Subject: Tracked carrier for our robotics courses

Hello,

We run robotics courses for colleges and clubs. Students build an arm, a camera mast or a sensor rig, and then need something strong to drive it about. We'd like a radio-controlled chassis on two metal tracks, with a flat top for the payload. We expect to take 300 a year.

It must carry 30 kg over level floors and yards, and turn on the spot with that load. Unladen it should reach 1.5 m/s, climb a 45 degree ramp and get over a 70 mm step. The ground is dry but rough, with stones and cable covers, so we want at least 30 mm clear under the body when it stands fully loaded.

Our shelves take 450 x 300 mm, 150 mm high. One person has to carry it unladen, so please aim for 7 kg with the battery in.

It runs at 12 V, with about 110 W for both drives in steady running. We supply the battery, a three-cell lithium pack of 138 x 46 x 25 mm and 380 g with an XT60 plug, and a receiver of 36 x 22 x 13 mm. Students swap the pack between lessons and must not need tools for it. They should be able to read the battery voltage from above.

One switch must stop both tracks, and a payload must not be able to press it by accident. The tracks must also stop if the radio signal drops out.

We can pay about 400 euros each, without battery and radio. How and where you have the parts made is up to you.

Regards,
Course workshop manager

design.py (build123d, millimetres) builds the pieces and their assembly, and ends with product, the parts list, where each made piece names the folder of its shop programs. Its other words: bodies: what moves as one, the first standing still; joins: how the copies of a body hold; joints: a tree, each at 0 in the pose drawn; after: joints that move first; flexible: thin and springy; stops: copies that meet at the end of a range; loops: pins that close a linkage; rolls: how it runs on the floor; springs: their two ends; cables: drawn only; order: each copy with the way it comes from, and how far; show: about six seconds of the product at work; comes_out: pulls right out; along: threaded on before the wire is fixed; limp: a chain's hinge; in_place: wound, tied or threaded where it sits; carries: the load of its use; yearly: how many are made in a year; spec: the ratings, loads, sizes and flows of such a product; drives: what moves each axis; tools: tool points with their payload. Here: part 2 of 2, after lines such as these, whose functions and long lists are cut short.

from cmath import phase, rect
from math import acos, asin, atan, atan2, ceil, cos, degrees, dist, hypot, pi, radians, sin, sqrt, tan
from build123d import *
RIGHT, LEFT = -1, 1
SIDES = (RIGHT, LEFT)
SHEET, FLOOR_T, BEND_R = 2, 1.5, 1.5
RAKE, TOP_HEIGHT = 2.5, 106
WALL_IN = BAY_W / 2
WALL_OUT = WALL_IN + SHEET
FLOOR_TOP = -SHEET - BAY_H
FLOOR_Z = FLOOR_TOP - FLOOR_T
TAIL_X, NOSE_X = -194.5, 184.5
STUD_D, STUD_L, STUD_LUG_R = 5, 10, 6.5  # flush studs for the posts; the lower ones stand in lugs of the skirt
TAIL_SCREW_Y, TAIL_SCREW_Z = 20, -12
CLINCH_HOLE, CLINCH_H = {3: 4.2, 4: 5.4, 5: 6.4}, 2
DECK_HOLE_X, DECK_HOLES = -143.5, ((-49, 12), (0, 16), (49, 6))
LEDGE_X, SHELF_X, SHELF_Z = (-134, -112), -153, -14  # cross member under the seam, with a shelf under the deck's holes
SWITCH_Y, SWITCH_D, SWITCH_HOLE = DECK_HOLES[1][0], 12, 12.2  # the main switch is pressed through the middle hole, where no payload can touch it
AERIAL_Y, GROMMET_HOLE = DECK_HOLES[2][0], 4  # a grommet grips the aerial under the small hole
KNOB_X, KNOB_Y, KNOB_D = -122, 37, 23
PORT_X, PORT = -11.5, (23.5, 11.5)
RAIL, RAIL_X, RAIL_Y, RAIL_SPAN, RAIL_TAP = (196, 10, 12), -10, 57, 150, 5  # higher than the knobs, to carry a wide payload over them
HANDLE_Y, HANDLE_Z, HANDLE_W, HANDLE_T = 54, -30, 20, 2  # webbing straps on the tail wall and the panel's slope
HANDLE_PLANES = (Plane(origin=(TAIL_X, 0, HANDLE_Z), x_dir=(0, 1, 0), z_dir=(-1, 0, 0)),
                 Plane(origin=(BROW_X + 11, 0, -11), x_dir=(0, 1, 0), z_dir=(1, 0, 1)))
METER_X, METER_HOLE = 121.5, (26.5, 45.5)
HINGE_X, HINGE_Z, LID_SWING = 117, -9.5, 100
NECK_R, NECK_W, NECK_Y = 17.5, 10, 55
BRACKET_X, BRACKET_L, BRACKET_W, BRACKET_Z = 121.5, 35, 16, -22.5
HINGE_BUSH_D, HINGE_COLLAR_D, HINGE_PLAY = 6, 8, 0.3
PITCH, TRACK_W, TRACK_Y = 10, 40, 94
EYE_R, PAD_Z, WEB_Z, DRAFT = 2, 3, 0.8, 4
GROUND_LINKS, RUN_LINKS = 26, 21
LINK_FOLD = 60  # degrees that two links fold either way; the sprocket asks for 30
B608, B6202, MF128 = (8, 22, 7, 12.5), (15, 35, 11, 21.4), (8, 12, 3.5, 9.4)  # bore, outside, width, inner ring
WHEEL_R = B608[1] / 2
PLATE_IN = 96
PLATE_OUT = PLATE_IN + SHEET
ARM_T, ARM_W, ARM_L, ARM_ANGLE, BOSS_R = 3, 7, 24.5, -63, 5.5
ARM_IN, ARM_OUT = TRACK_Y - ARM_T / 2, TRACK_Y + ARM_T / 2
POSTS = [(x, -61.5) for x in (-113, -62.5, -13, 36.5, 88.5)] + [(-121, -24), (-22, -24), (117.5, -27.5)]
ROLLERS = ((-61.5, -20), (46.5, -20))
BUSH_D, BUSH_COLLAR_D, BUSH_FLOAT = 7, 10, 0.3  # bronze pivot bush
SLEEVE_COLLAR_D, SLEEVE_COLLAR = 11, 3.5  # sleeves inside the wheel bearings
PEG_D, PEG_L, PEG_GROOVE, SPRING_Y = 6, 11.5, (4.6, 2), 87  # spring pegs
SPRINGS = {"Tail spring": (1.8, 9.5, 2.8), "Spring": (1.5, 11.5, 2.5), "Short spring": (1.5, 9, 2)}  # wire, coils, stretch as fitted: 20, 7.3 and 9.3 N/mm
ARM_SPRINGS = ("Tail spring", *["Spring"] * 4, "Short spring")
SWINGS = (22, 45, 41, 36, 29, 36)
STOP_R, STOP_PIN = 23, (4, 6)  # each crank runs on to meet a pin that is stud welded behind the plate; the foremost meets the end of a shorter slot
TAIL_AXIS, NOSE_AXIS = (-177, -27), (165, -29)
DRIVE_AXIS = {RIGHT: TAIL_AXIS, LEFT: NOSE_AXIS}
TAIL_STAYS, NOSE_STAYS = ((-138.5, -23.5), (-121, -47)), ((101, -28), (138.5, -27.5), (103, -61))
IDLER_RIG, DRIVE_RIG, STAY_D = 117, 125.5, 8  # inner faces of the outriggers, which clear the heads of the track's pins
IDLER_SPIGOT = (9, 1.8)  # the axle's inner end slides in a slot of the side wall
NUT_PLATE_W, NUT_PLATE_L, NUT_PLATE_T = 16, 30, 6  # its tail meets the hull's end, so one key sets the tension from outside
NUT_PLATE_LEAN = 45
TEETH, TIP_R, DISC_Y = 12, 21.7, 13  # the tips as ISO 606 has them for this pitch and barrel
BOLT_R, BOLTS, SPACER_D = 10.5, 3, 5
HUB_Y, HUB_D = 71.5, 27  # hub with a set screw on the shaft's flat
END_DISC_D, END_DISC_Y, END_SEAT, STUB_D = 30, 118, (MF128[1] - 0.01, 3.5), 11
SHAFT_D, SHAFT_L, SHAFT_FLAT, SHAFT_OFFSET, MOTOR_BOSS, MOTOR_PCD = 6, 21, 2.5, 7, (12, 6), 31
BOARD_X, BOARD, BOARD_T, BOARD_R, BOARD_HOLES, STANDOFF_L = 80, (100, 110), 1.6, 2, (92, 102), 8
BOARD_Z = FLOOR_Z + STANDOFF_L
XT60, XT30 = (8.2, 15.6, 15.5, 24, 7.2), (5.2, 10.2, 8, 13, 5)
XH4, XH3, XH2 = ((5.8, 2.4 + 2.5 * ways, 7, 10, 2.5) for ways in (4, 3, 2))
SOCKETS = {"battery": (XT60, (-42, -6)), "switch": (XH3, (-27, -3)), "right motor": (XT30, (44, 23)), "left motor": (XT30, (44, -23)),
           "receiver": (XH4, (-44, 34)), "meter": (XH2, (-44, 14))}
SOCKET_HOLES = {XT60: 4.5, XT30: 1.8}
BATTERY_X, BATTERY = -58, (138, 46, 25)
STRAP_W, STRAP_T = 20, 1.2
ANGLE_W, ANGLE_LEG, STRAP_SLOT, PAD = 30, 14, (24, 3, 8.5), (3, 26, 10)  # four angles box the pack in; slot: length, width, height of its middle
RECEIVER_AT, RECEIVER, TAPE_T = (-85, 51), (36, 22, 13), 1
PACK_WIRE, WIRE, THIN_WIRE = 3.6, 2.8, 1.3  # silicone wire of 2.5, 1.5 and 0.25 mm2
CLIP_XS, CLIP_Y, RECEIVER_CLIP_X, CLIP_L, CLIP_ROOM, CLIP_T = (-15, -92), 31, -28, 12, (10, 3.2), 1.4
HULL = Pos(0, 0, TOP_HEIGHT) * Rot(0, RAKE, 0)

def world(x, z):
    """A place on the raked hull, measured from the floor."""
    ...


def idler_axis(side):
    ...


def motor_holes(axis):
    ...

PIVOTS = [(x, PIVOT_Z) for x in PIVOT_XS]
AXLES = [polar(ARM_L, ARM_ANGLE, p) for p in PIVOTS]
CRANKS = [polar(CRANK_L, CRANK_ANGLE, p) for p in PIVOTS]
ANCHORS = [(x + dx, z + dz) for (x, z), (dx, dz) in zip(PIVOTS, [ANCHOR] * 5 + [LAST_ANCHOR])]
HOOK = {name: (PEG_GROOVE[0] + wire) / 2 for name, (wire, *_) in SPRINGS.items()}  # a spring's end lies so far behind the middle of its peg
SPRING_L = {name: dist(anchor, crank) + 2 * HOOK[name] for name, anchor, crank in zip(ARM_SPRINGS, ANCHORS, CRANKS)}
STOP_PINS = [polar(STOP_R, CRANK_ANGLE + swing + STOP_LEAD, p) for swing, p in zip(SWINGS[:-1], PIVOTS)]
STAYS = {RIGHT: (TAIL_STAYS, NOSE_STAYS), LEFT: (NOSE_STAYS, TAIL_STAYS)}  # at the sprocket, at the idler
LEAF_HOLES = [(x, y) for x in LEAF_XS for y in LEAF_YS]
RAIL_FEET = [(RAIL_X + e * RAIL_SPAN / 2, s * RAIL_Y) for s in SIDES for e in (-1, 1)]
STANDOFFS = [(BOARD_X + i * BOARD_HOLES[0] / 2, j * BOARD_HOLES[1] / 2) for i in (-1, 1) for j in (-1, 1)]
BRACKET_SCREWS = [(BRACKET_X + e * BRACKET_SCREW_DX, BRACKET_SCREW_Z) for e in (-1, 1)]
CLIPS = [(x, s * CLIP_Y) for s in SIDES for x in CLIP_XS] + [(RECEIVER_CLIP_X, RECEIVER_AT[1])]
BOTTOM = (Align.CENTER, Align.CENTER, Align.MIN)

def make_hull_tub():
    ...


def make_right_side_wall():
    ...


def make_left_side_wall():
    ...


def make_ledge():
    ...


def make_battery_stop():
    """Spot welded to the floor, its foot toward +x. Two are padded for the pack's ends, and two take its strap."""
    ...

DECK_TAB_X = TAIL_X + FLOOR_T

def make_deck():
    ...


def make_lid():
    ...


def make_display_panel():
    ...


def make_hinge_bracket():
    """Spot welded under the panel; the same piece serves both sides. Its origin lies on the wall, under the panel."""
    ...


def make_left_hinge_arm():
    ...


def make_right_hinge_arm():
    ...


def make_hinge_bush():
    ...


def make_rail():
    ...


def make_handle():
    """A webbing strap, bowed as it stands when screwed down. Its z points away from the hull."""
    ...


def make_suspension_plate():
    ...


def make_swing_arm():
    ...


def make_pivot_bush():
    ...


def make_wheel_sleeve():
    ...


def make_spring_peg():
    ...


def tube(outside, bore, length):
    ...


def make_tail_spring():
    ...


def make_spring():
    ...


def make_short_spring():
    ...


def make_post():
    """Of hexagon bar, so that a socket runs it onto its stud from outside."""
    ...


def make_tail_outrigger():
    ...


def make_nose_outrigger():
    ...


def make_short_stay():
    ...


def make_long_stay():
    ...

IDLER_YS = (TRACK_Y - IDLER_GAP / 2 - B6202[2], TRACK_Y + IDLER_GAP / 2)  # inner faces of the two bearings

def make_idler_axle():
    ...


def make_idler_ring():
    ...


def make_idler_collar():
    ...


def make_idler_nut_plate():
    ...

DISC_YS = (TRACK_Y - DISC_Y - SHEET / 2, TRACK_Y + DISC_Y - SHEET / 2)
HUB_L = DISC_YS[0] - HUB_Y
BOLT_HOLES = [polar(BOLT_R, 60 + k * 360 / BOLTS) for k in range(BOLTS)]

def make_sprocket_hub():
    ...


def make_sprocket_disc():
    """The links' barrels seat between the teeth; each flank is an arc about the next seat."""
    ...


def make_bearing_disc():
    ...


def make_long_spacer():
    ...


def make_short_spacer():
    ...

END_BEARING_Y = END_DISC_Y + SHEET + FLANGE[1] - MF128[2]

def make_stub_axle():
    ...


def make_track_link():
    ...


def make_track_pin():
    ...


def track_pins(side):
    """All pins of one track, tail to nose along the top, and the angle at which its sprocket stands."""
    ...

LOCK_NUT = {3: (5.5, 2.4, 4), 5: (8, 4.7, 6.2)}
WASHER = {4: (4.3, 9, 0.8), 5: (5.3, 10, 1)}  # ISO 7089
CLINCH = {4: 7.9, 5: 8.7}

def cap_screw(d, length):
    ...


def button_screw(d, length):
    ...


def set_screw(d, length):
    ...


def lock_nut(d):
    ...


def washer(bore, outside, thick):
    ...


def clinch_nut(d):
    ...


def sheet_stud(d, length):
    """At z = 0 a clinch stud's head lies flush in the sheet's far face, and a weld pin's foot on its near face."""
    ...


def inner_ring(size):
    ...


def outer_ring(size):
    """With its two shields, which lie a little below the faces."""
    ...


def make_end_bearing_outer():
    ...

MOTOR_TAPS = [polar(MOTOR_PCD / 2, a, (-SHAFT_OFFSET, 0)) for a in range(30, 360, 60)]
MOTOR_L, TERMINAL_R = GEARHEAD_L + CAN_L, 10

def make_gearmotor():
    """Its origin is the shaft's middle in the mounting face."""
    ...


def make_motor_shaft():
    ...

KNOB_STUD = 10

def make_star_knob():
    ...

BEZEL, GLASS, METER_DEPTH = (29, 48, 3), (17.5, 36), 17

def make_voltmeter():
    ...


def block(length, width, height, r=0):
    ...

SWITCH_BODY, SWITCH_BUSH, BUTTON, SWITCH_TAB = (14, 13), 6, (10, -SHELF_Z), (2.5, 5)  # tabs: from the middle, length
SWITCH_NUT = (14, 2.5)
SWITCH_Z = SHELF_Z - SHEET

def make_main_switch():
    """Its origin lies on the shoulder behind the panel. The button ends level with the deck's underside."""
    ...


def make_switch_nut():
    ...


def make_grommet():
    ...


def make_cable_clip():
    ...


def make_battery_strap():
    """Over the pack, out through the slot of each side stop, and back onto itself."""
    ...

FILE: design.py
def make_driver_board():
    with BuildPart() as board:
        with BuildSketch():
            RectangleRounded(*BOARD, BOARD_R)
            with GridLocations(*BOARD_HOLES, 2, 2):
                Circle(3.2 / 2, mode=Mode.SUBTRACT)
            for size, place in SOCKETS.values():
                if size in SOCKET_HOLES:
                    with Locations(place), GridLocations(0, size[4], 1, 2):
                        Circle(SOCKET_HOLES[size] / 2, mode=Mode.SUBTRACT)
        extrude(amount=BOARD_T)
    return board.part


def connector_socket(size):
    with BuildPart() as socket:
        Box(*size[:3], align=BOTTOM)
        with Locations((0, 0, 2)):
            add(connector_nose(size, 0.1), mode=Mode.SUBTRACT)
    return socket.part


def connector_nose(size, play):
    """Two cut corners key the plug."""
    with BuildPart() as nose:
        Box(size[0] - 1.6 + play, size[1] - 1.6 + play, size[2] - 2, align=BOTTOM)
        chamfer(nose.edges().filter_by(Axis.Z).group_by(Axis.Y)[0], 1)
    return nose.part


def connector_plug(size):
    with BuildPart() as plug:
        with Locations((0, 0, 2)):
            add(connector_nose(size, 0))
        with Locations((0, 0, size[2])):
            Box(size[0], size[1], size[3] - size[2], align=BOTTOM)
    return plug.part


# ================================================================ places
def outward(side, place, y):
    """A round piece at place (x, z), y from the middle, with its z pointing away from the hull."""
    return Pos(place[0], side * y, place[1]) * Rot(-90 * side, 0, 0)


def inward(side, place, y):
    return Pos(place[0], side * y, place[1]) * Rot(90 * side, 0, 0)


def flat(side, y, t, place=(0, 0)):
    """A plate drawn in (x, z), with its inner face y from the middle."""
    return Pos(place[0], side * y + t * (side == LEFT), place[1]) * Rot(90, 0, 0)


def each(how, places, y, frame=Pos()):
    """Places on the right side, then on the left."""
    return [frame * how(s, p, y) for s in SIDES for p in places]


TRACKS = {s: track_pins(s) for s in SIDES}
LINKS = [(s, a, b) for s in SIDES for a, b in zip(TRACKS[s][0], TRACKS[s][0][1:] + TRACKS[s][0][:1])]
ROLLER_AT = [world(*p) for p in ROLLERS]
IDLER_AT = {s: world(*idler_axis(s)) for s in SIDES}
DRIVE_AT = {s: world(*DRIVE_AXIS[s]) for s in SIDES}
# Each pair of 608 bearings: (side, place, inner face, outer face of what it is screwed to)
WHEEL_SETS = [(s, p, ARM_IN, ARM_OUT) for s in SIDES for p in AXLES] + [(s, p, PLATE_IN - WASHER[5][2], PLATE_OUT) for s in SIDES for p in ROLLER_AT]
WHEEL_STACK = SLEEVE_COLLAR + B608[2]


def wheel_pairs(offset):
    """For each wheel set the outer, then the inner place, so far from the arm or plate."""
    return [at for s, p, inner, outer in WHEEL_SETS for at in (outward(s, p, outer + offset), inward(s, p, inner - offset))]


def on_sprocket(side, y, place=(0, 0)):
    return outward(side, DRIVE_AT[side], y) * Rot(0, 0, -side * TRACKS[side][1]) * Pos(*place)


def on_motor(side):
    return HULL * outward(side, DRIVE_AXIS[side], WALL_IN) * Rot(0, 0, 180 * (side == RIGHT))


def on_spring(side, k):
    way = Vector(ANCHORS[k][0] - CRANKS[k][0], 0, ANCHORS[k][1] - CRANKS[k][1]).normalized()
    return Plane(Vector(CRANKS[k][0], side * SPRING_Y, CRANKS[k][1]) - way * HOOK[ARM_SPRINGS[k]], x_dir=way.cross(Vector(0, 1, 0)), z_dir=way).location


def on_board(name):
    x, y = SOCKETS[name][1]
    return HULL * Pos(BOARD_X + x, y, BOARD_Z + BOARD_T)


def by_battery(angle, out, up=0):
    """A place so far from the pack's middle, with its x pointing away from it."""
    return HULL * Pos(BATTERY_X, 0, FLOOR_TOP + up) * Rot(0, 0, angle) * Pos(out, 0, 0)


def at_handles(z):
    """The places of the handles' screws, at the tail and then at the nose, so far off the sheet."""
    return [HULL * plane.location * Pos(s * HANDLE_Y, 0, z) for plane in HANDLE_PLANES for s in SIDES]


# The stops at the pack's two ends, then at its sides
BATTERY_STOPS = [by_battery(a, BATTERY[0] / 2 + PAD[0]) for a in (0, 180)] + [by_battery(90 * s, BATTERY[1] / 2 + STRAP_T) for s in SIDES]
MOTOR_SOCKETS = ("right motor", "left motor")


if __name__ == "__main__":
    battery_stop, bracket, hinge_bush, rail, handle = make_battery_stop(), make_hinge_bracket(), make_hinge_bush(), make_rail(), make_handle()
    plate, post, arm, bush, sleeve, peg = make_suspension_plate(), make_post(), make_swing_arm(), make_pivot_bush(), make_wheel_sleeve(), make_spring_peg()
    tail_spring, spring, short_spring = make_tail_spring(), make_spring(), make_short_spring()
    long_stay, short_stay, idler_collar = make_long_stay(), make_short_stay(), make_idler_collar()
    tail_rig, nose_rig, idler_axle, idler_ring = make_tail_outrigger(), make_nose_outrigger(), make_idler_axle(), make_idler_ring()
    hub, disc, end_disc, stub = make_sprocket_hub(), make_sprocket_disc(), make_bearing_disc(), make_stub_axle()
    long_spacer, short_spacer, link, pin = make_long_spacer(), make_short_spacer(), make_track_link(), make_track_pin()
    motor, shaft, knob, end_outer = make_gearmotor(), make_motor_shaft(), make_star_knob(), make_end_bearing_outer()
    cap = {size: cap_screw(*size) for size in ((3, 6), (3, 10), (3, 45), (4, 6), (4, 8), (4, 10), (5, 10), (5, 16), (5, 25), (5, 35), (5, 40), (6, 10), (6, 60))}
    button = {d: button_screw(d, 6) for d in (3, 4)}
    nut, clinch = {d: lock_nut(d) for d in LOCK_NUT}, {d: clinch_nut(d) for d in CLINCH}
    washer4, washer5, grub, nut_plate, clip = washer(*WASHER[4]), washer(*WASHER[5]), set_screw(4, 8), make_idler_nut_plate(), make_cable_clip()
    inner, outer = {b: inner_ring(b) for b in (B608, B6202, MF128)}, {b: outer_ring(b) for b in (B608, B6202)}
    power_socket, power_plug = connector_socket(XT30), connector_plug(XT30)
    standoff = tube(CLINCH_HOLE[3], 3, STANDOFF_L)
    stud, stop_pin, battery_pad = sheet_stud(STUD_D, STUD_L), sheet_stud(*STOP_PIN), block(*PAD)
    hinge, hinge_y = [(HINGE_X, HINGE_Z)], NECK_Y - HINGE_PLAY
    flip = Rot(180, 0, 0)

    assembly = Compound(children=[
        HULL * make_hull_tub(),  # Hull tub-1
        HULL * flat(RIGHT, WALL_IN, SHEET) * make_right_side_wall(),  # Right side wall-1
        HULL * flat(LEFT, WALL_IN, SHEET) * make_left_side_wall(),  # Left side wall-1
        *[at * battery_stop for at in BATTERY_STOPS],  # Battery stop
        HULL * make_ledge(),  # Ledge-1
        *[HULL * Pos(KNOB_X, s * KNOB_Y, -2 * SHEET) * flip * clinch[4] for s in SIDES],  # Knob nut
        HULL * make_deck(),  # Deck-1
        *[HULL * Pos(DECK_TAB_X + SHEET, s * TAIL_SCREW_Y, TAIL_SCREW_Z) * Rot(0, 90, 0) * clinch[4] for s in SIDES],  # Deck nut
        *[HULL * Pos(TAIL_X, s * TAIL_SCREW_Y, TAIL_SCREW_Z) * Rot(0, -90, 0) * cap[4, 6] for s in SIDES],  # Deck screw
        HULL * make_display_panel(),  # Display panel-1
        *[HULL * Pos(BRACKET_X, s * WALL_IN, -SHEET) * Rot(0, 0, 180 * (s == RIGHT)) * bracket for s in SIDES],  # Hinge bracket
        *[at * button[4] for at in each(outward, BRACKET_SCREWS, WALL_OUT, HULL)],  # Panel screw
        *[at * clinch[4] for at in each(inward, BRACKET_SCREWS, WALL_IN - SHEET, HULL)],  # Panel nut
        *[at * clinch[4] for at in each(inward, hinge, WALL_IN - SHEET, HULL)],  # Hinge nut
        *[at * hinge_bush for at in each(inward, hinge, WALL_IN - SHEET - CLINCH_H, HULL)],  # Hinge bush
        *[at * washer4 for at in each(inward, hinge, hinge_y, HULL)],  # Hinge washer
        *[at * cap[4, 10] for at in each(inward, hinge, hinge_y - WASHER[4][2], HULL)],  # Hinge screw
        HULL * make_lid(),  # Lid-1
        HULL * make_right_hinge_arm(),  # Right hinge arm-1
        HULL * make_left_hinge_arm(),  # Left hinge arm-1
        *[HULL * Pos(x, s * y, 0) * cap[3, 10] for s in SIDES for x, y in LEAF_HOLES],  # Leaf screw
        *[HULL * Pos(x, s * y, -2 * SHEET) * flip * nut[3] for s in SIDES for x, y in LEAF_HOLES],  # Leaf nut
        *[HULL * Pos(RAIL_X, s * RAIL_Y, 0) * rail for s in SIDES],  # Rail
        *[HULL * Pos(x, y, -SHEET) * flip * cap[3, 6] for x, y in RAIL_FEET],  # Rail screw
        *[HULL * plane.location * handle for plane in HANDLE_PLANES],  # Handle
        *[at * Pos(0, 0, -t) * flip * clinch[4] for at, t in zip(at_handles(0), (FLOOR_T, FLOOR_T, SHEET, SHEET))],  # Handle nut
        *[at * washer4 for at in at_handles(HANDLE_T)],  # Handle washer
        *[at * cap[4, 8] for at in at_handles(HANDLE_T + WASHER[4][2])],  # Handle screw
        *[HULL * Pos(KNOB_X, s * KNOB_Y, 0) * knob for s in SIDES],  # Star knob

        *[at * post for at in each(outward, POSTS, WALL_OUT, HULL)],  # Post
        *[at * stud for at in each(outward, POSTS, WALL_IN, HULL)],  # Post stud
        *[flat(s, PLATE_IN, SHEET) * plate for s in SIDES],  # Suspension plate
        *[at * cap[5, 10] for at in each(outward, POSTS, PLATE_OUT, HULL)],  # Plate screw
        *[at * stop_pin for at in each(inward, STOP_PINS, PLATE_IN)],  # Stop pin
        *[flat(s, ARM_IN, ARM_T, p) * arm for s in SIDES for p in PIVOTS],  # Swing arm
        *[at * bush for at in each(inward, PIVOTS, PLATE_IN)],  # Pivot bush
        *[at * cap[5, 16] for at in each(outward, PIVOTS, PLATE_OUT)],  # Pivot screw
        *[at * washer5 for at in each(inward, PIVOTS, ARM_IN - BUSH_FLOAT)],  # Pivot washer
        *[at * nut[5] for at in each(inward, PIVOTS, ARM_IN - BUSH_FLOAT - WASHER[5][2])],  # Pivot nut
        *[at * peg for at in each(inward, CRANKS, ARM_IN) + each(inward, ANCHORS, PLATE_IN)],  # Spring peg
        *[at * cap[3, 10] for at in each(outward, CRANKS, ARM_OUT) + each(outward, ANCHORS, PLATE_OUT)],  # Peg screw
        *[on_spring(s, 0) * tail_spring for s in SIDES],  # Tail spring
        *[on_spring(s, k) * spring for s in SIDES for k in range(1, 5)],  # Spring
        *[on_spring(s, 5) * short_spring for s in SIDES],  # Short spring
        *[at * sleeve for at in wheel_pairs(0)],  # Wheel sleeve
        *[at * inner[B608] for at in wheel_pairs(SLEEVE_COLLAR)],  # Wheel inner ring
        *[at * outer[B608] for at in wheel_pairs(SLEEVE_COLLAR)],  # Wheel outer ring
        *[at * washer5 for at in wheel_pairs(WHEEL_STACK) + each(inward, ROLLER_AT, PLATE_IN)],  # Wheel washer
        *[at * cap[5, 40] for at in wheel_pairs(WHEEL_STACK + WASHER[5][2])[::2]],  # Wheel screw
        *[at * nut[5] for at in wheel_pairs(WHEEL_STACK + WASHER[5][2])[1::2]],  # Wheel nut

        *[on_motor(s) * motor for s in SIDES],  # Gearmotor
        *[on_sprocket(s, WALL_IN) * shaft for s in SIDES],  # Motor shaft
        *[HULL * outward(s, p, WALL_OUT) * button[3] for s in SIDES for p in motor_holes(DRIVE_AXIS[s])],  # Motor screw
        *[on_sprocket(s, HUB_Y) * hub for s in SIDES],  # Sprocket hub
        *[on_sprocket(s, HUB_Y + HUB_L / 2, (SHAFT_FLAT + 8, 0)) * Rot(0, 90, 0) * grub for s in SIDES],  # Set screw
        *[on_sprocket(s, y) * disc for s in SIDES for y in DISC_YS],  # Sprocket disc
        *[on_sprocket(s, DISC_YS[0] + SHEET, p) * long_spacer for s in SIDES for p in BOLT_HOLES],  # Long spacer
        *[on_sprocket(s, DISC_YS[1] + SHEET, p) * short_spacer for s in SIDES for p in BOLT_HOLES],  # Short spacer
        *[on_sprocket(s, END_DISC_Y) * end_disc for s in SIDES],  # Bearing disc
        *[on_sprocket(s, END_DISC_Y + SHEET, p) * cap[3, 45] for s in SIDES for p in BOLT_HOLES],  # Sprocket screw
        *[on_sprocket(s, END_BEARING_Y) * end_outer for s in SIDES],  # End bearing outer ring
        *[on_sprocket(s, END_BEARING_Y) * inner[MF128] for s in SIDES],  # End bearing inner ring
        *[inward(s, DRIVE_AT[s], DRIVE_RIG) * stub for s in SIDES],  # Stub axle
        *[outward(s, DRIVE_AT[s], DRIVE_RIG + SHEET) * cap[6, 10] for s in SIDES],  # Stub screw

        *[outward(s, IDLER_AT[s], WALL_OUT - IDLER_SPIGOT[1]) * idler_axle for s in SIDES],  # Idler axle
        *[outward(s, IDLER_AT[s], y) * inner[B6202] for s in SIDES for y in IDLER_YS],  # Idler inner ring
        *[outward(s, IDLER_AT[s], y) * outer[B6202] for s in SIDES for y in IDLER_YS],  # Idler outer ring
        *[outward(s, IDLER_AT[s], IDLER_YS[0] + B6202[2]) * idler_ring for s in SIDES],  # Idler ring
        *[outward(s, IDLER_AT[s], IDLER_YS[1] + B6202[2]) * idler_collar for s in SIDES],  # Idler collar
        *[outward(s, IDLER_AT[s], IDLER_RIG + SHEET) * cap[6, 60] for s in SIDES],  # Idler screw
        *[HULL * flat(s, WALL_IN - NUT_PLATE_T, NUT_PLATE_T, idler_axis(s)) * Rot(0, 0, s * NUT_PLATE_LEAN) * nut_plate for s in SIDES],  # Idler nut plate

        *[flat(s, y, SHEET) * tail_rig for s, y in zip(SIDES, (DRIVE_RIG, IDLER_RIG))],  # Tail outrigger
        *[flat(s, y, SHEET) * nose_rig for s, y in zip(SIDES, (IDLER_RIG, DRIVE_RIG))],  # Nose outrigger
        *[at * clinch[5] for at in each(inward, TAIL_STAYS + NOSE_STAYS, PLATE_IN, HULL)],  # Stay nut
        *[HULL * outward(s, p, PLATE_OUT) * long_stay for s in SIDES for p in STAYS[s][0]],  # Long stay
        *[HULL * outward(s, p, PLATE_OUT) * short_stay for s in SIDES for p in STAYS[s][1]],  # Short stay
        *[HULL * outward(s, p, DRIVE_RIG + SHEET) * cap[5, 35] for s in SIDES for p in STAYS[s][0]],  # Long stay screw
        *[HULL * outward(s, p, IDLER_RIG + SHEET) * cap[5, 25] for s in SIDES for p in STAYS[s][1]],  # Short stay screw

        *[Pos(a.real, s * TRACK_Y, a.imag) * Rot(0, -degrees(phase(b - a)), 0) * link for s, a, b in LINKS],  # Track link
        *[outward(s, (b.real, b.imag), TRACK_Y + TRACK_W / 2) * pin for s, a, b in LINKS],  # Track pin

        *[HULL * Pos(x, y, FLOOR_Z) * standoff for x, y in STANDOFFS],  # Standoff
        HULL * Pos(BOARD_X, 0, BOARD_Z) * make_driver_board(),  # Driver board-1
        *[HULL * Pos(x, y, BOARD_Z + BOARD_T) * cap[3, 6] for x, y in STANDOFFS],  # Board screw
        *[on_board(name) * power_socket for name in MOTOR_SOCKETS],  # Power socket
        *[on_board(name) * power_plug for name in MOTOR_SOCKETS],  # Power plug
        on_board("battery") * connector_socket(XT60),  # Battery socket-1
        on_board("battery") * connector_plug(XT60),  # Battery plug-1
        on_board("receiver") * connector_socket(XH4),  # Signal socket-1
        on_board("receiver") * connector_plug(XH4),  # Signal plug-1
        on_board("switch") * connector_socket(XH3),  # Switch socket-1
        on_board("switch") * connector_plug(XH3),  # Switch plug-1
        on_board("meter") * connector_socket(XH2),  # Meter socket-1
        on_board("meter") * connector_plug(XH2),  # Meter plug-1
        *[HULL * Pos(x, y, FLOOR_TOP) * clip for x, y in CLIPS],  # Cable clip
        HULL * Pos(BATTERY_X, 0, FLOOR_TOP) * block(*BATTERY, 3),  # Battery-1
        *[by_battery(a, (BATTERY[0] + PAD[0]) / 2, ANGLE_LEG - PAD[2]) * battery_pad for a in (0, 180)],  # Battery pad
        HULL * Pos(BATTERY_X, 0, FLOOR_TOP) * make_battery_strap(),  # Battery strap-1
        HULL * Pos(*RECEIVER_AT, FLOOR_TOP) * block(RECEIVER[0] - 4, RECEIVER[1] - 4, TAPE_T),  # Foam tape-1
        HULL * Pos(*RECEIVER_AT, FLOOR_TOP + TAPE_T) * block(*RECEIVER, 1.5),  # Receiver-1
        HULL * Pos(DECK_HOLE_X, AERIAL_Y, SHELF_Z) * make_grommet(),  # Aerial grommet-1
        HULL * Pos(DECK_HOLE_X, SWITCH_Y, SWITCH_Z) * make_main_switch(),  # Main switch-1
        HULL * Pos(DECK_HOLE_X, SWITCH_Y, SHELF_Z) * make_switch_nut(),  # Switch nut-1
        HULL * Pos(METER_X, 0, 0) * make_voltmeter(),  # Voltmeter-1
        HULL * Pos(METER_X, 0, 0) * block(*GLASS, 1),  # Voltmeter window-1
    ])


# ================================================================ how it moves and goes together
NAME = {RIGHT: "right", LEFT: "left"}
UP, ACROSS = [sin(radians(RAKE)), 0, cos(radians(RAKE))], [0, 1, 0]
AHEAD = [UP[2], 0, -UP[0]]
DOWN, ASTERN = [-v for v in UP], [-v for v in AHEAD]
OFF_SLOPE = [(a + b) / sqrt(2) for a, b in zip(AHEAD, UP)]  # square to the panel's slope
PER_TRACK = len(TRACKS[RIGHT][0])


def copies(piece, *numbers):
    return [f"{piece}-{n}" for n in numbers]


def run(piece, count, side=RIGHT):
    """The copies of a piece on one side, where each side has so many; or all of them."""
    first = 1 + count * (side == LEFT)
    return copies(piece, *range(first, first + count))


def one(piece, side):
    return run(piece, 1, side)


def spot(x, y, z):
    """A point of the raked hull, measured from the floor."""
    return [world(x, z)[0], y, world(x, z)[1]]


def at(side, place, y):
    return [place[0], side * y, place[1]]


ARMS = [(s, k, 6 * (s == LEFT) + k + 1) for s in SIDES for k in range(6)]  # side, place from the tail, number


def bump_stop(side, k, n):
    """What meets when an arm has swung right up."""
    if k < len(STOP_PINS):
        return [f"Swing arm-{n}", run("Stop pin", len(STOP_PINS), side)[k]]
    return [f"Peg screw-{n}", *one("Suspension plate", side)]


def arm_springs(side):
    return one("Tail spring", side) + run("Spring", 4, side) + one("Short spring", side)


def wall(side):
    return f"{NAME[side].title()} side wall-1"


def wheel_hub(n):
    """What stands still in the n-th pair of wheels."""
    pairs = [c for piece in ("Wheel sleeve", "Wheel inner ring", "Wheel washer") for c in copies(piece, 2 * n - 1, 2 * n)]
    return pairs + [f"Wheel screw-{n}", f"Wheel nut-{n}"]


def wheel_name(n, half):
    return f"{'road wheel' if n <= len(ARMS) else 'return roller'} {n if n <= len(ARMS) else n - len(ARMS)} {('outer', 'inner')[half]}"


def put(names, way, travel):
    return {"put": names, "from": way, "travel": travel}


def handle_steps(n, way):
    """The n-th strap handle, screwed on from outside."""
    return [put([f"Handle-{n}"], way, 10), *[put(copies(piece, 2 * n - 1, 2 * n), way, 15) for piece in ("Handle washer", "Handle screw")]]


def along(way, length):
    return [length * v for v in way]


def wheel_steps(side, numbers):
    """Washers, bearings and sleeves are threaded on their screw: the outer ones before it goes through, the inner ones after."""
    out, inboard = [0, side, 0], [0, -side, 0]
    bearings = lambda some: copies("Wheel inner ring", *some) + copies("Wheel outer ring", *some)
    axles = [{"group": f"axle {n}", "steps": [{"put": [f"Wheel screw-{n}"]}, put([f"Wheel washer-{2 * n - 1}"], inboard, 45),
                                              put(bearings([2 * n - 1]), inboard, 45), put([f"Wheel sleeve-{2 * n - 1}"], inboard, 45)]} for n in numbers]
    inner, shims = [2 * n for n in numbers], [2 * len(WHEEL_SETS) + n - len(ARMS) for n in numbers if n > len(ARMS)]
    return [*[step for axle in axles for step in (axle, put(["@" + axle["group"]], out, 35))],
            put(copies("Wheel washer", *shims), inboard, 30), put(copies("Wheel sleeve", *inner), inboard, 30), put(bearings(inner), inboard, 30),
            put(copies("Wheel washer", *inner), inboard, 20), put(copies("Wheel nut", *numbers), inboard, 20)]


def suspension_steps(side):
    out, inboard = [0, side, 0], [0, -side, 0]
    arms = [n for s, _, n in ARMS if s == side]
    rollers = [len(ARMS) + 2 * (side == LEFT) + k for k in (1, 2)]
    anchors = [len(ARMS) + n for n in arms]
    return [{"put": one("Suspension plate", side)}, put(run("Stop pin", len(STOP_PINS), side), inboard, 10), put(run("Stay nut", 5, side), inboard, 5),
            put(copies("Peg screw", *anchors), out, 15), put(copies("Spring peg", *anchors), inboard, 15),
            put(copies("Pivot screw", *arms), out, 20), put(copies("Pivot bush", *arms), inboard, 20), put(copies("Swing arm", *arms), inboard, 20),
            put(copies("Pivot washer", *arms), inboard, 15), put(copies("Pivot nut", *arms), inboard, 15),
            put(copies("Peg screw", *arms), out, 15), put(copies("Spring peg", *arms), inboard, 15),
            put(arm_springs(side), inboard, 15), *wheel_steps(side, arms + rollers)]


def sprocket_steps(side):
    out, (first, second) = [0, side, 0], run("Sprocket disc", 2, side)
    return [{"put": one("Sprocket hub", side)}, put(one("End bearing outer ring", side) + one("End bearing inner ring", side), out, 10),
            put([first], out, 45), put(run("Long spacer", BOLTS, side), out, 45), put([second], out, 20),
            put(run("Short spacer", BOLTS, side), out, 20), put(one("Bearing disc", side), out, 10), put(run("Sprocket screw", BOLTS, side), out, 50)]


def motor_steps(side):
    return [{"put": one("Gearmotor", side) + one("Motor shaft", side), "path": [[0, -side * (SHAFT_L + 1), 0], along(ASTERN, 3), along(UP, 60)]},
            put(run("Motor screw", 6, side), [0, side, 0], 10)]


def outrigger_steps(side, end):
    """The stays are threaded on their screws before the outrigger is offered up. end: 0 at the sprocket, 1 at the idler."""
    out, inboard, stay = [0, side, 0], [0, -side, 0], ("Long stay", "Short stay")[end]
    first = 1 + len(STAYS[RIGHT][end]) * (side == LEFT)
    numbers = range(first, first + len(STAYS[side][end]))
    rig = one("Tail outrigger" if STAYS[side][end] == TAIL_STAYS else "Nose outrigger", side)
    stub = [] if end else [put(one("Stub screw", side), out, 15), put(one("Stub axle", side), inboard, 15)]
    steps = [{"put": rig}, *stub, put(copies(f"{stay} screw", *numbers), out, 40), put(copies(stay, *numbers), inboard, 40)]
    return [{"group": f"{NAME[side]} outrigger {end + 1}", "steps": steps}, put([f"@{NAME[side]} outrigger {end + 1}"], out, 15)]


def side_steps(side):
    out, inboard, name = [0, side, 0], [0, -side, 0], NAME[side]
    idler = [step for n, ring in enumerate(("Idler ring", "Idler collar"), 1 + 2 * (side == LEFT))
             for step in (put([f"Idler inner ring-{n}", f"Idler outer ring-{n}"], out, 40), put(one(ring, side), out, 30))]
    set_screw_way = [cos(radians(TRACKS[side][1])), 0, sin(radians(TRACKS[side][1]))]
    return [put(run("Post", len(POSTS), side), out, 10),
            {"group": f"{name} sprocket", "steps": sprocket_steps(side)}, put([f"@{name} sprocket"], out, 60), put(one("Set screw", side), set_screw_way, 15),
            {"group": f"{name} suspension", "steps": suspension_steps(side)},
            {"put": [f"@{name} suspension"], "path": [along(out, 3), [-3 * side, 0, 0], along(out, 60)]},
            put(run("Plate screw", len(POSTS), side), out, 15),
            {"group": f"{name} idler", "steps": [{"put": one("Idler axle", side)}, *idler]}, put([f"@{name} idler"], out, 60),
            *outrigger_steps(side, 0), *outrigger_steps(side, 1),
            put(one("Idler nut plate", side), inboard, 15), put(one("Idler screw", side), out, 70)]


def wall_steps(side):
    studs = put(run("Post stud", len(POSTS), side), [0, -side, 0], 15)
    return [{"group": f"{NAME[side]} wall", "steps": [{"put": [wall(side)]}, studs]}, put([f"@{NAME[side]} wall"], [0, side, 0], 10)]


def bracket_steps(side):
    nuts = put(one("Hinge nut", side) + run("Panel nut", 2, side), [0, -side, 0], 5)
    return [{"group": f"{NAME[side]} bracket", "steps": [{"put": one("Hinge bracket", side)}, nuts]}, put([f"@{NAME[side]} bracket"], DOWN, 10)]


def hinge_steps(side):
    stack = [one("Hinge bush", side), [f"{NAME[side].title()} hinge arm-1"], one("Hinge washer", side), one("Hinge screw", side)]
    return [put(names, [0, -side, 0], 15) for names in stack]


def track_steps(side):
    ways = [1j * (b - a) / PITCH for s, a, b in LINKS if s == side]
    return [*[put([link], [way.real, 0, way.imag], 12) for link, way in zip(run("Track link", PER_TRACK, side), ways)],
            put(run("Track pin", PER_TRACK, side), [0, side, 0], 45)]


def lead(d, colour, *points):
    """A wire through points of the hull, each (x, y, z, direction)."""
    way = lambda v: [v[0] * a + v[1] * b + v[2] * c for a, b, c in zip(AHEAD, ACROSS, UP)]
    return {"d": d, "finish": f"{colour} plastic", "through": [["hull", spot(x, y, z), way(v)] for x, y, z, v in points]}


def plug(name, pole):
    """Where a wire leaves a plug on the board."""
    size, (x, y) = SOCKETS[name]
    return BOARD_X + x, y + pole * size[4] / 2, BOARD_Z + BOARD_T + size[3], (0, 0, 1)


def clipped(y, *xs):
    """The points of a wire that runs aft through the clips at these places."""
    return [(x, y, FLOOR_TOP + CLIP_T + CLIP_ROOM[1] / 2, AFT) for x in (xs[0] + CLIP_L / 2, xs[-1] - CLIP_L / 2)]


def track_runs(side):
    """A track in runs, from the one round the idler on: (name, what it hangs on, its links' numbers, its hinge, how far that is folded inward)."""
    pins, first = TRACKS[side][0], 1 + PER_TRACK * (side == LEFT)
    wrapped = [k for k, p in enumerate(pins) if abs(p - complex(*IDLER_AT[side])) < B6202[1] / 2 + 1.5 * EYE_R]
    start, runs = wrapped[0], []
    cuts = [0, *range(len(wrapped) - 1, PER_TRACK - 1, RUN_LINKS), PER_TRACK]
    for n, (a, b) in enumerate(zip(cuts, cuts[1:]), 1):
        before, pin, after = (pins[(start + a + k) % PER_TRACK] for k in (-1, 0, 1))
        runs.append((f"{NAME[side]} track {n}", runs[-1][0] if runs else "hull", [first + (start + k) % PER_TRACK for k in range(a, b)],
                     at(side, (pin.real, pin.imag) if runs else IDLER_AT[side], TRACK_Y), round(degrees(phase((pin - before) / (after - pin))))))
    return runs


TRACK_RUNS = track_runs(RIGHT) + track_runs(LEFT)


def closing_pin(side):
    """The pin that makes a track endless, between its last run and its first."""
    first, *_, last = track_runs(side)
    pin = LINKS[first[2][0] - 1][1]
    return {"between": [last[0], first[0]], "at": at(side, (pin.real, pin.imag), TRACK_Y), "axis": ACROSS}


def driving(turns):
    """Both sprockets make so many turns; the idlers and every wheel roll on the tracks."""
    way = turns * TEETH * PITCH
    wheels = {wheel_name(n, half): degrees(way / WHEEL_R) for n in range(1, len(WHEEL_SETS) + 1) for half in (0, 1) if (n, half) not in CORNERS}
    idlers = {f"idler {n}": degrees(way / (B6202[1] / 2)) for n in range(1, 5)}
    return {"move": {"roll": way, **{f"{NAME[s]} drive": 360 * turns for s in SIDES}, **wheels, **idlers}, "seconds": 2, "steady": True}


CORNERS = [(n, 0) for _, k, n in ARMS if k in (0, 5)]  # the outer wheels at both ends of each ground run
SPROCKET = {"Motor shaft": 1, "Sprocket hub": 1, "Set screw": 1, "Sprocket disc": 2, "Long spacer": BOLTS, "Short spacer": BOLTS,
            "Bearing disc": 1, "Sprocket screw": BOLTS, "End bearing outer ring": 1}
FORE, AFT = (1, 0, 0), (-1, 0, 0)
POLES = ((1, "red"), (-1, "black"))
SERVO_LEADS = ((-3, "red"), (-1, "black"), (1, "white"), (3, "yellow"))
TERMINAL_Y = MOTOR_L + 3.5 - WALL_IN
# A 555 motor of 40 W at its shaft. It would stall at 25 A; the controller holds it to PEAK_AMPS, within what the gearhead bears
VOLTS, MOTOR_RPM, MOTOR_OHMS, GEARING, EFFICIENCY = 12, 8000, 0.48, 10, 0.85
IDLE_AMPS, RATED_AMPS, PEAK_AMPS = 0.4, 4.65, 15
NM_PER_AMP = (VOLTS - IDLE_AMPS * MOTOR_OHMS) / (MOTOR_RPM * pi / 30)
RATED, PEAK = (round((amps - IDLE_AMPS) * NM_PER_AMP * GEARING * EFFICIENCY, 2) for amps in (RATED_AMPS, PEAK_AMPS))
BOARD_SOCKETS = run("Power socket", 2) + ["Battery socket-1", "Signal socket-1", "Switch socket-1", "Meter socket-1"]
PLUGS = [c.replace("socket", "plug") for c in BOARD_SOCKETS]
TURN = {"type": "hinge", "axis": ACROSS}
BLACK_STEEL = {"material": "steel DC01", "finish": "#1f2023 paint"}
STAINLESS = {"material": "stainless steel 304", "finish": "stainless steel"}
TURNED_STEEL = {"material": "free-cutting steel 11SMnPb30", "finish": "nickel"}
BRASS = {"material": "brass C360", "finish": "brass"}
BRONZE = {"material": "phosphor bronze", "finish": "bronze"}
MADE = {
    **dict.fromkeys(("Hull tub", "Right side wall", "Left side wall", "Ledge", "Battery stop", "Deck", "Lid", "Display panel", "Hinge bracket"), BLACK_STEEL),
    "Suspension plate": {**BLACK_STEEL, "material": "structural steel S355"},
    **dict.fromkeys(("Left hinge arm", "Right hinge arm"), {"material": "steel DC01", "finish": "zinc steel"}),
    **dict.fromkeys(("Swing arm", "Tail outrigger", "Nose outrigger", "Sprocket disc", "Bearing disc"), STAINLESS),
    **dict.fromkeys(("Post", "Long stay", "Short stay", "Wheel sleeve", "Spring peg", "Idler axle", "Idler ring", "Idler collar", "Stub axle"), TURNED_STEEL),
    **dict.fromkeys(("Sprocket hub", "Long spacer", "Short spacer", "Hinge bush"), BRASS),
    **dict.fromkeys(SPRINGS, {"material": "spring steel", "finish": "zinc steel"}),
    "Pivot bush": BRONZE,
    "Rail": {"material": "aluminium 6061-T6", "finish": "aluminium"},
    "Track link": {"material": "zinc", "finish": "#17181a paint"},
    "Track pin": {"material": "cold-heading steel C10C", "finish": "blackened steel"},
    "Driver board": {"material": "FR4", "finish": "green plastic"},
    "Idler nut plate": {"material": "mild steel S235", "finish": "zinc steel"},
}
# Every screw without a lock nut is set with medium threadlocker, which is no piece here
STANDARD = {
    "ISO4762 M3x6": ("Rail screw", "Board screw"), "ISO4762 M3x10": ("Leaf screw", "Peg screw"), "ISO4762 M3x45": ("Sprocket screw",),
    "ISO4762 M4x6": ("Deck screw",), "ISO4762 M4x8": ("Handle screw",), "ISO4762 M4x10": ("Hinge screw",), "ISO4762 M5x10": ("Plate screw",),
    "ISO4762 M5x16": ("Pivot screw",), "ISO4762 M5x25": ("Short stay screw",), "ISO4762 M5x35": ("Long stay screw",),
    "ISO4762 M5x40": ("Wheel screw",), "ISO4762 M6x10": ("Stub screw",), "ISO4762 M6x60": ("Idler screw",),
    "STUD M5x10": ("Post stud",), "ISO4026 M4x8": ("Set screw",),
    "ISO7040 M5": ("Pivot nut", "Wheel nut"), "ISO10511 M3": ("Leaf nut",), "ISO7089 M4": ("Hinge washer", "Handle washer"),
    "ISO7089 M5": ("Pivot washer", "Wheel washer"), "CLINCH M4": ("Knob nut", "Hinge nut", "Deck nut", "Panel nut", "Handle nut"),
    "STANDOFF M3x8": ("Standoff",),
}
# The catalogue's 12 g and 45 g, with balls and shields counted in the outer ring
RINGS = {"Wheel inner ring": (608, 3.5), "Wheel outer ring": (608, 8.5), "Idler inner ring": (6202, 13), "Idler outer ring": (6202, 32)}
GEARMOTOR = "DC gear motor 37GB555, brushed, 12 V 40 W, 4.65 A rated, 10:1, 800 rpm, 2.5 N m at most, 6 mm D shaft"
END_BEARING = {"bought": "flanged ball bearing MF128ZZ 8 x 12 x 3.5", "material": "bearing steel 100Cr6", "finish": "stainless steel"}
METER = "LED panel voltmeter 48 x 29, two wires, 5 to 30 V"

product = {
    "name": "Steel tracked robot chassis",
    "yearly": 300,
    "pieces": {
        **{name: {"folder": name.lower().replace(" ", "_"), **what} for name, what in MADE.items()},
        **{name: {"bought": size, "finish": "stainless steel"} for size, names in STANDARD.items() for name in names},
        "Stay nut": {"bought": "CLINCH M5", "finish": "zinc steel"},  # of hardened steel, to clinch in the suspension plate
        "Panel screw": {"bought": "ISO7380 M4x6", "finish": "blackened steel"},
        "Motor screw": {"bought": "ISO7380 M3x6", "finish": "blackened steel"},
        "Stop pin": {"bought": "capacitor-discharge weld pin 4 x 6, no flange", "material": "mild steel S235", "finish": BLACK_STEEL["finish"]},  # coated with its plate
        **{name: {"bought": f"BEARING {size}", "finish": "stainless steel", "grams": grams} for name, (size, grams) in RINGS.items()},
        "End bearing inner ring": END_BEARING,
        "End bearing outer ring": END_BEARING,
        "Gearmotor": {"bought": GEARMOTOR, "material": "steel", "finish": "zinc steel", "grams": 360,
                      "threads": [{"male": False, "d": 3, "pitch": 0.5, "from": [x, y, 0], "to": [x, y, -6]} for x, y in MOTOR_TAPS]},
        "Motor shaft": {"bought": GEARMOTOR, "material": "steel", "finish": "steel", "grams": 8},
        "Star knob": {"bought": "star knob 23 with M4x10 stud", "material": "PA6", "finish": "black plastic", "grams": 4,
                      "threads": [{"male": True, "d": 4, "pitch": 0.7, "from": [0, 0, 0], "to": [0, 0, -KNOB_STUD]}]},
        "Voltmeter": {"bought": METER, "material": "ABS", "finish": "black plastic", "grams": 16},
        "Voltmeter window": {"bought": METER, "material": "acrylic", "finish": "#4a2230 plastic", "grams": 1},

        "Main switch": {"bought": "latching push switch 12 V 3 A, M12 x 0.75 bush", "material": "PA6", "finish": "black plastic", "grams": 5,
                        "threads": [{"male": True, "d": SWITCH_D, "pitch": 0.75, "from": [0, 0, 0], "to": [0, 0, SWITCH_BUSH]}]},
        "Switch nut": {"bought": "panel nut M12 x 0.75, 14 across flats", "material": "steel", "finish": "blackened steel",
                       "threads": [{"male": False, "d": SWITCH_D, "pitch": 0.75, "from": [0, 0, 0], "to": [0, 0, SWITCH_NUT[1]]}]},
        "Aerial grommet": {"bought": "rubber grommet for a 4 mm hole in 2 mm sheet", "material": "rubber", "finish": "black rubber"},
        "Battery pad": {"bought": "self-adhesive foam pad 26 x 10 x 3", "material": "foam", "finish": "grey foam", "grams": 0.2},
        "Battery": {"bought": "lithium battery pack 3S 11.1 V 5 Ah, 40 A, with protection board and thermistor", "finish": "blue plastic", "grams": 380},
        "Battery strap": {"bought": "hook-and-loop strap 20 mm", "material": "fabric", "finish": "black fabric", "grams": 4, "flexible": True},
        "Handle": {"bought": "nylon webbing strap 20 x 2, 173 long, with two 4.5 mm eyelets", "material": "fabric", "finish": "black fabric", "grams": 8},
        "Receiver": {"bought": "radio receiver 2.4 GHz, 5 V, 0.2 W", "material": "ABS", "finish": "black plastic", "grams": 8},
        "Foam tape": {"bought": "double-sided foam tape", "material": "foam", "finish": "grey foam", "grams": 0.2},
        "Power socket": {"bought": "XT30 board socket, 15 A, 30 A peak", "material": "PA6", "finish": "yellow plastic", "grams": 1},
        "Power plug": {"bought": "XT30 plug, 15 A, 30 A peak", "material": "PA6", "finish": "yellow plastic", "grams": 1},
        "Battery socket": {"bought": "XT60 board socket, 30 A, 60 A peak", "material": "PA6", "finish": "yellow plastic", "grams": 3.5},
        "Battery plug": {"bought": "XT60 plug, 30 A, 60 A peak", "material": "PA6", "finish": "yellow plastic", "grams": 3.5},
        "Switch socket": {"bought": "JST XH board socket, 3 ways", "material": "PA6", "finish": "white plastic", "grams": 0.3},
        "Switch plug": {"bought": "JST XH plug, 3 ways", "material": "PA6", "finish": "white plastic", "grams": 0.2},
        "Signal socket": {"bought": "JST XH board socket, 4 ways", "material": "PA6", "finish": "white plastic", "grams": 0.4},
        "Signal plug": {"bought": "JST XH plug, 4 ways", "material": "PA6", "finish": "white plastic", "grams": 0.3},
        "Meter socket": {"bought": "JST XH board socket, 2 ways", "material": "PA6", "finish": "white plastic", "grams": 0.2},
        "Meter plug": {"bought": "JST XH plug, 2 ways", "material": "PA6", "finish": "white plastic", "grams": 0.2},
        "Cable clip": {"bought": "self-adhesive cable clip 12 x 13", "material": "PA6", "finish": "white plastic", "grams": 0.6},
    },
    "bodies": {
        "hull": ["Hull tub-1"],
        **{f"{NAME[s]} sprocket": [c for piece, count in SPROCKET.items() for c in run(piece, count, s)] for s in SIDES},
        **{f"idler {n}": [f"Idler outer ring-{n}"] for n in range(1, 5)},
        **{f"arm {n}": [f"Swing arm-{n}", f"Spring peg-{n}", f"Peg screw-{n}", *wheel_hub(n)] for _, _, n in ARMS},
        **{wheel_name(n, half): [f"Wheel outer ring-{2 * n - 1 + half}"] for n in range(1, len(WHEEL_SETS) + 1) for half in (0, 1)},
        **{name: copies("Track link", *numbers) + copies("Track pin", *numbers) for name, _, numbers, *_ in TRACK_RUNS},
        "lid": ["Lid-1", "Left hinge arm-1", "Right hinge arm-1", *run("Leaf screw", 8), *run("Leaf nut", 8), *run("Rail", 2), *run("Rail screw", 4)],
        **{f"{NAME[s]} knob": one("Star knob", s) for s in SIDES},
    },
    "joins": [
        *[[wall(s), piece, "weld"] for s in SIDES for piece in ("Hull tub-1", "Ledge-1")],  # TIG stitches
        *[[c, "Hull tub-1", "weld"] for c in run("Battery stop", 4)],  # spot welds
        *[[c, "Display panel-1", "weld"] for c in run("Hinge bracket", 2)],  # spot welds
        *[[c, *one("Suspension plate", s), "weld"] for s in SIDES for c in run("Stop pin", len(STOP_PINS), s)],  # through a template on the pivots' holes
        # Clinch nuts, studs and standoffs hold by the sheet that flows into their undercut; their shanks are drawn plain
        *[[c, "Ledge-1", "press"] for c in run("Knob nut", 2)],
        *[[c, "Deck-1", "press"] for c in run("Deck nut", 2)],
        *[[c, *one("Hinge bracket", s), "press"] for s in SIDES for c in one("Hinge nut", s) + run("Panel nut", 2, s)],
        *[[c, "Hull tub-1", "press"] for c in run("Standoff", 4)],
        *[[c, "Hull tub-1", "press"] for c in copies("Handle nut", 1, 2)],
        *[[c, "Display panel-1", "press"] for c in copies("Handle nut", 3, 4)],
        *[[c, *one("Suspension plate", s), "press"] for s in SIDES for c in run("Stay nut", 5, s)],
        *[[c, wall(s), "press"] for s in SIDES for c in run("Post stud", len(POSTS), s)],
        *[[f"End bearing outer ring-{n}", f"Sprocket hub-{n}", "press"] for n in (1, 2)],  # up to its flange
        *[[f"Track pin-{n}", f"Track link-{n}", "press"] for n in range(1, len(LINKS) + 1)],  # knurled under the head
        # Each pin is a running hinge in the next link's eyes
        *[[f"Track pin-{a}", f"Track link-{b}", "linked"] for _, _, numbers, *_ in TRACK_RUNS for a, b in zip(numbers, numbers[1:])],
        ["Voltmeter window-1", "Voltmeter-1", "glue"],  # as the meter is sold
        ["Voltmeter-1", "Display panel-1", "snap"], ["Aerial grommet-1", "Ledge-1", "snap"],
        ["Foam tape-1", "Hull tub-1", "glue"], ["Receiver-1", "Foam tape-1", "glue"],
        *[[c, "Hull tub-1", "glue"] for c in run("Cable clip", len(CLIPS))],
        *[[f"Battery pad-{n}", f"Battery stop-{n}", "glue"] for n in (1, 2)],
        *[["Battery strap-1", c, "tie"] for c in ("Battery stop-3", "Battery stop-4", "Battery-1")],  # closed by hook and loop, with no knot
        *[[c, "Driver board-1", "solder"] for c in BOARD_SOCKETS],  # by their pins, which aren't drawn
        *[[*pair, "press"] for pair in zip(PLUGS, BOARD_SOCKETS)],  # held by their sprung contacts, and pulled out by hand
    ],
    "joints": [
        *[{"name": f"{NAME[s]} drive", "on": "hull", "moves": f"{NAME[s]} sprocket", "at": at(s, DRIVE_AT[s], TRACK_Y), **TURN} for s in SIDES],
        *[{"name": f"idler {n}", "on": "hull", "moves": f"idler {n}", "at": at(s, IDLER_AT[s], TRACK_Y), **TURN}
          for n, s in enumerate((RIGHT, RIGHT, LEFT, LEFT), 1)],
        *[{"name": name, "on": on, "moves": name, "at": place, "limp": True, "range": [-LINK_FOLD - bent, LINK_FOLD - bent], **TURN}
          for name, on, _, place, bent in TRACK_RUNS],
        *[{"name": f"arm {n}", "type": "hinge", "on": "hull", "moves": f"arm {n}", "at": at(s, PIVOTS[k], TRACK_Y), "axis": [0, -1, 0],
           "range": [0, SWINGS[k]]} for s, k, n in ARMS],
        *[{"name": wheel_name(n, half), "on": f"arm {n}" if n <= len(ARMS) else "hull", "moves": wheel_name(n, half), "at": at(s, p, y), **TURN}
          for n, (s, p, inner_y, outer_y) in enumerate(WHEEL_SETS, 1)
          for half, y in enumerate((outer_y + WHEEL_STACK - B608[2] / 2, inner_y - WHEEL_STACK + B608[2] / 2))],
        *[{"name": f"{NAME[s]} knob", "type": "screw", "on": "hull", "moves": f"{NAME[s]} knob", "at": spot(KNOB_X, s * KNOB_Y, 0), "axis": UP,
           "pitch": 0.7, "range": [0, 15 * 360], "comes_out": True} for s in SIDES],
        {"name": "lid", "on": "hull", "moves": "lid", "at": spot(HINGE_X, 0, HINGE_Z), "range": [0, LID_SWING], **TURN,
         "after": {f"{NAME[s]} knob": 15 * 360 for s in SIDES}},
    ],
    "loops": [closing_pin(s) for s in SIDES],
    "stops": [
        *[{"joint": f"arm {n}", "at": 0, "between": [f"Peg screw-{n}", *one("Suspension plate", s)]} for s, _, n in ARMS],
        *[{"joint": f"arm {n}", "at": SWINGS[k], "between": bump_stop(s, k, n)} for s, k, n in ARMS],
        {"joint": "lid", "at": 0, "between": ["Lid-1", "Ledge-1"]},
        {"joint": "lid", "at": LID_SWING, "between": ["Left hinge arm-1", "Hinge bracket-2"]},
    ],
    "springs": [{"copy": arm_springs(s)[k], "from": [f"arm {n}", list(on_spring(s, k).position)],
                 "to": ["hull", list((on_spring(s, k) * Pos(0, 0, SPRING_L[ARM_SPRINGS[k]])).position)]} for s, k, n in ARMS],
    # 12 teeth of 10 mm pitch at 800 rpm give 1.6 m/s with no load. Each drive gives 0.51 N m rated and 1.75 N m for a few seconds.
    "drives": [{"joint": f"{NAME[s]} drive", "by": one("Gearmotor", s) + one("Motor shaft", s),
                "rated": RATED, "peak": PEAK, "speed": MOTOR_RPM / GEARING * 6, "brake": False} for s in SIDES],
    "rolls": {"along": [1, 0, 0], "wheels": [[wheel_name(n, half), f"Wheel outer ring-{2 * n - 1 + half}"] for n, half in CORNERS]},
    "tools": [{"on": "Lid-1", "at": spot(PORT_X - 20, 0, 0), "payload_kg": 30}],
    "carries": [{"on": ["Lid-1"], "newtons": 300}],
    # Rails: VBAT, 11.1 V (12.6 V full), 9.5 A rated and 30 A for seconds, from the pack through 2.5 mm2, J1, the 25 A blade fuse F1 and the 30 A relay K1;
    #        ON, 0.2 A, from F1 through the 0.5 A fuse F4 and the main switch on J2, for the relay's coil, the regulator and the voltmeter;
    #        +5V, 0.1 A, from the board's regulator, for the controller, the current amplifiers and the receiver.
    # Right motor: H-bridge Q1 to Q4 with gate drivers U1 and U2, shunt R9 with amplifier U7, self-resetting fuse F2, socket J3, 1.5 mm2, 15 A.
    # Left motor: Q5 to Q8, U3 and U4, R10 with U8, F3, J4, the same.
    # Receiver: J5 (5 V, ground, throttle, steering). Voltmeter: J6.
    # The main switch drops the relay, which cuts both drives. While the controller starts, resistors hold both bridges at braking.
    # F2 and F3 open on a stalled motor in some 10 s, whatever the controller does. It mixes the two channels, holds each motor to 15 A,
    # folds that back to the rated current after 5 s, and brakes when the signal is lost; its program is not part of this design
    "cables": [
        *[lead(PACK_WIRE, colour, plug("battery", -p), (23, plug("battery", -p)[1], -9, AFT),
               (BATTERY_X + BATTERY[0] / 2 - 4, plug("battery", -p)[1], FLOOR_TOP + BATTERY[2], (0, 0, -1))) for p, colour in POLES],
        *[lead(THIN_WIRE, "red", plug("switch", 2 * p), (50 - 1.5 * p, -16, -21, (-0.5, -1, 0)), (32, -CLIP_Y + p, -21, AFT), *clipped(-CLIP_Y + p, *CLIP_XS),
               (-125, -CLIP_Y + p, -50, AFT), (DECK_HOLE_X + SWITCH_TAB[0] * p, -14, -43, (0, 1, 0)),
               (DECK_HOLE_X + SWITCH_TAB[0] * p, SWITCH_Y, SWITCH_Z - SWITCH_BODY[1] - SWITCH_TAB[1], (0, 0, 1))) for p, _ in POLES],
        *[lead(WIRE, colour, plug("right motor", p), (112, plug("right motor", p)[1], -22, AFT), (45, CLIP_Y - 4 + 1.6 * p, -22, AFT),
               *clipped(CLIP_Y + 1.6 * p, *CLIP_XS), (-150, TERMINAL_Y + 1, TAIL_AXIS[1] + p * TERMINAL_R - 5, (-1, 0, 0.4)),
               (TAIL_AXIS[0] + SHAFT_OFFSET + 2, TERMINAL_Y, TAIL_AXIS[1] + p * TERMINAL_R, AFT)) for p, colour in POLES],
        *[lead(WIRE, colour, plug("left motor", p), (134, plug("left motor", p)[1], -24, (1, 0, 0.15 * p)),
               (NOSE_AXIS[0] - SHAFT_OFFSET - 2, -TERMINAL_Y, NOSE_AXIS[1] + p * TERMINAL_R, (1, 0, 0.4 * p - 0.4))) for p, colour in POLES],
        *[lead(THIN_WIRE, colour, plug("meter", p), (46, plug("meter", p)[1], -28, FORE), (85, 6 + 2 * p, -28, FORE),
               (112, 2 * p, -25, FORE), (METER_X, 2 * p, -METER_DEPTH, (0, 0, 1))) for p, colour in POLES],
        *[lead(THIN_WIRE, colour, plug("receiver", p), (28, 38 + 1.25 * p, -30, (-1, 0.6, 0)), *clipped(RECEIVER_AT[1] + 1.25 * p, RECEIVER_CLIP_X),
               (RECEIVER_AT[0] + RECEIVER[0] / 2, RECEIVER_AT[1] + 1.25 * p, -48, AFT)) for p, colour in SERVO_LEADS],
        # The aerial, stowed with 50 mm of slack. For driving, its 31 mm tip is pushed up clear of the deck, and the grommet holds it there.
        lead(THIN_WIRE, "black", (RECEIVER_AT[0] - RECEIVER[0] / 2, AERIAL_Y, -48, AFT), (-160, AERIAL_Y - 4, -48, AFT), (-168, AERIAL_Y - 2, -40, (0, 0, 1)),
             (-158, AERIAL_Y, -32, FORE), (DECK_HOLE_X, AERIAL_Y, -18, (0, 0, 1)), (DECK_HOLE_X, AERIAL_Y, -1, (0, 0, 1))),
    ],
    "order": [
        {"put": ["Hull tub-1"]}, put(run("Standoff", 4), DOWN, 12), put(copies("Handle nut", 1, 2), AHEAD, 5), put(run("Battery stop", 4), UP, 20), *wall_steps(RIGHT),
        {"group": "ledge", "steps": [{"put": ["Ledge-1"]}, put(run("Knob nut", 2), DOWN, 5)]}, put(["@ledge"], UP, 30),
        *wall_steps(LEFT),
        {"put": ["Main switch-1"], "path": [along(DOWN, BUTTON[1] + 1), along(ASTERN, 25), along(UP, 55)]}, put(["Switch nut-1"], UP, 15), put(["Aerial grommet-1"], UP, 10),
        *motor_steps(RIGHT), *motor_steps(LEFT),
        *side_steps(RIGHT), *side_steps(LEFT),
        put(run("Cable clip", len(CLIPS)), UP, 60), {"put": run("Battery pad", 2), "path": [along(UP, 15), along(AHEAD, 25), along(UP, 40)]},
        {"group": "board", "steps": [{"put": ["Driver board-1"]}, put(BOARD_SOCKETS, UP, 10)]},
        put(["@board"], UP, 60), put(run("Board screw", 4), UP, 10),
        put(["Foam tape-1"], UP, 60), put(["Receiver-1"], UP, 60),
        {"put": ["Battery-1"], "path": [along(UP, ANGLE_LEG + 1), along(AHEAD, 17), along(UP, 45)]}, {"put": ["Battery strap-1"], "in_place": "tied"},
        put(PLUGS, UP, 15),  # the meter's goes in with the top, and the battery's last of all
        {"group": "deck", "steps": [{"put": ["Deck-1"]}, put(run("Deck nut", 2), AHEAD, 5)]}, put(["@deck"], UP, 25), put(run("Deck screw", 2), ASTERN, 10),
        *handle_steps(1, ASTERN),
        {"group": "top", "steps": [
            {"put": ["Display panel-1"]}, put(copies("Handle nut", 3, 4), [-v for v in OFF_SLOPE], 5), *handle_steps(2, OFF_SLOPE), *bracket_steps(RIGHT), *bracket_steps(LEFT),
            *hinge_steps(RIGHT), *hinge_steps(LEFT),
            put(["Voltmeter-1", "Voltmeter window-1"], UP, 25),
            {"group": "lid", "steps": [{"put": ["Lid-1"]}, put(run("Rail", 2), UP, 10), put(run("Rail screw", 4), DOWN, 10)]},
            put(["@lid"], UP, 15), put(run("Leaf screw", 8), UP, 10), put(run("Leaf nut", 8), DOWN, 10)]},
        put(["@top"], UP, 40), *[put(run("Panel screw", 2, s), [0, s, 0], 10) for s in SIDES], put(run("Star knob", 2), UP, 15),
        # Each track is pinned on the bench, laid round the wheels and closed by its last pin, and then its idler is set; here link by link
        *track_steps(RIGHT), *track_steps(LEFT),
    ],
    "show": [
        driving(4),
        {"move": {f"arm {n}": SWINGS[k] for _, k, n in ARMS if k < 5}, "seconds": 1},
        {"move": {f"arm {n}": 0 for _, _, n in ARMS}, "seconds": 1},
        {"move": {f"{NAME[s]} knob": 15 * 360 for s in SIDES}, "seconds": 1},
        {"move": {"lid": LID_SWING}, "seconds": 1.5},
    ],
    "spec": {"size": [442, 267, None], "grams": 7740, "volts": VOLTS, "watts": round(2 * VOLTS * RATED_AMPS)},
}
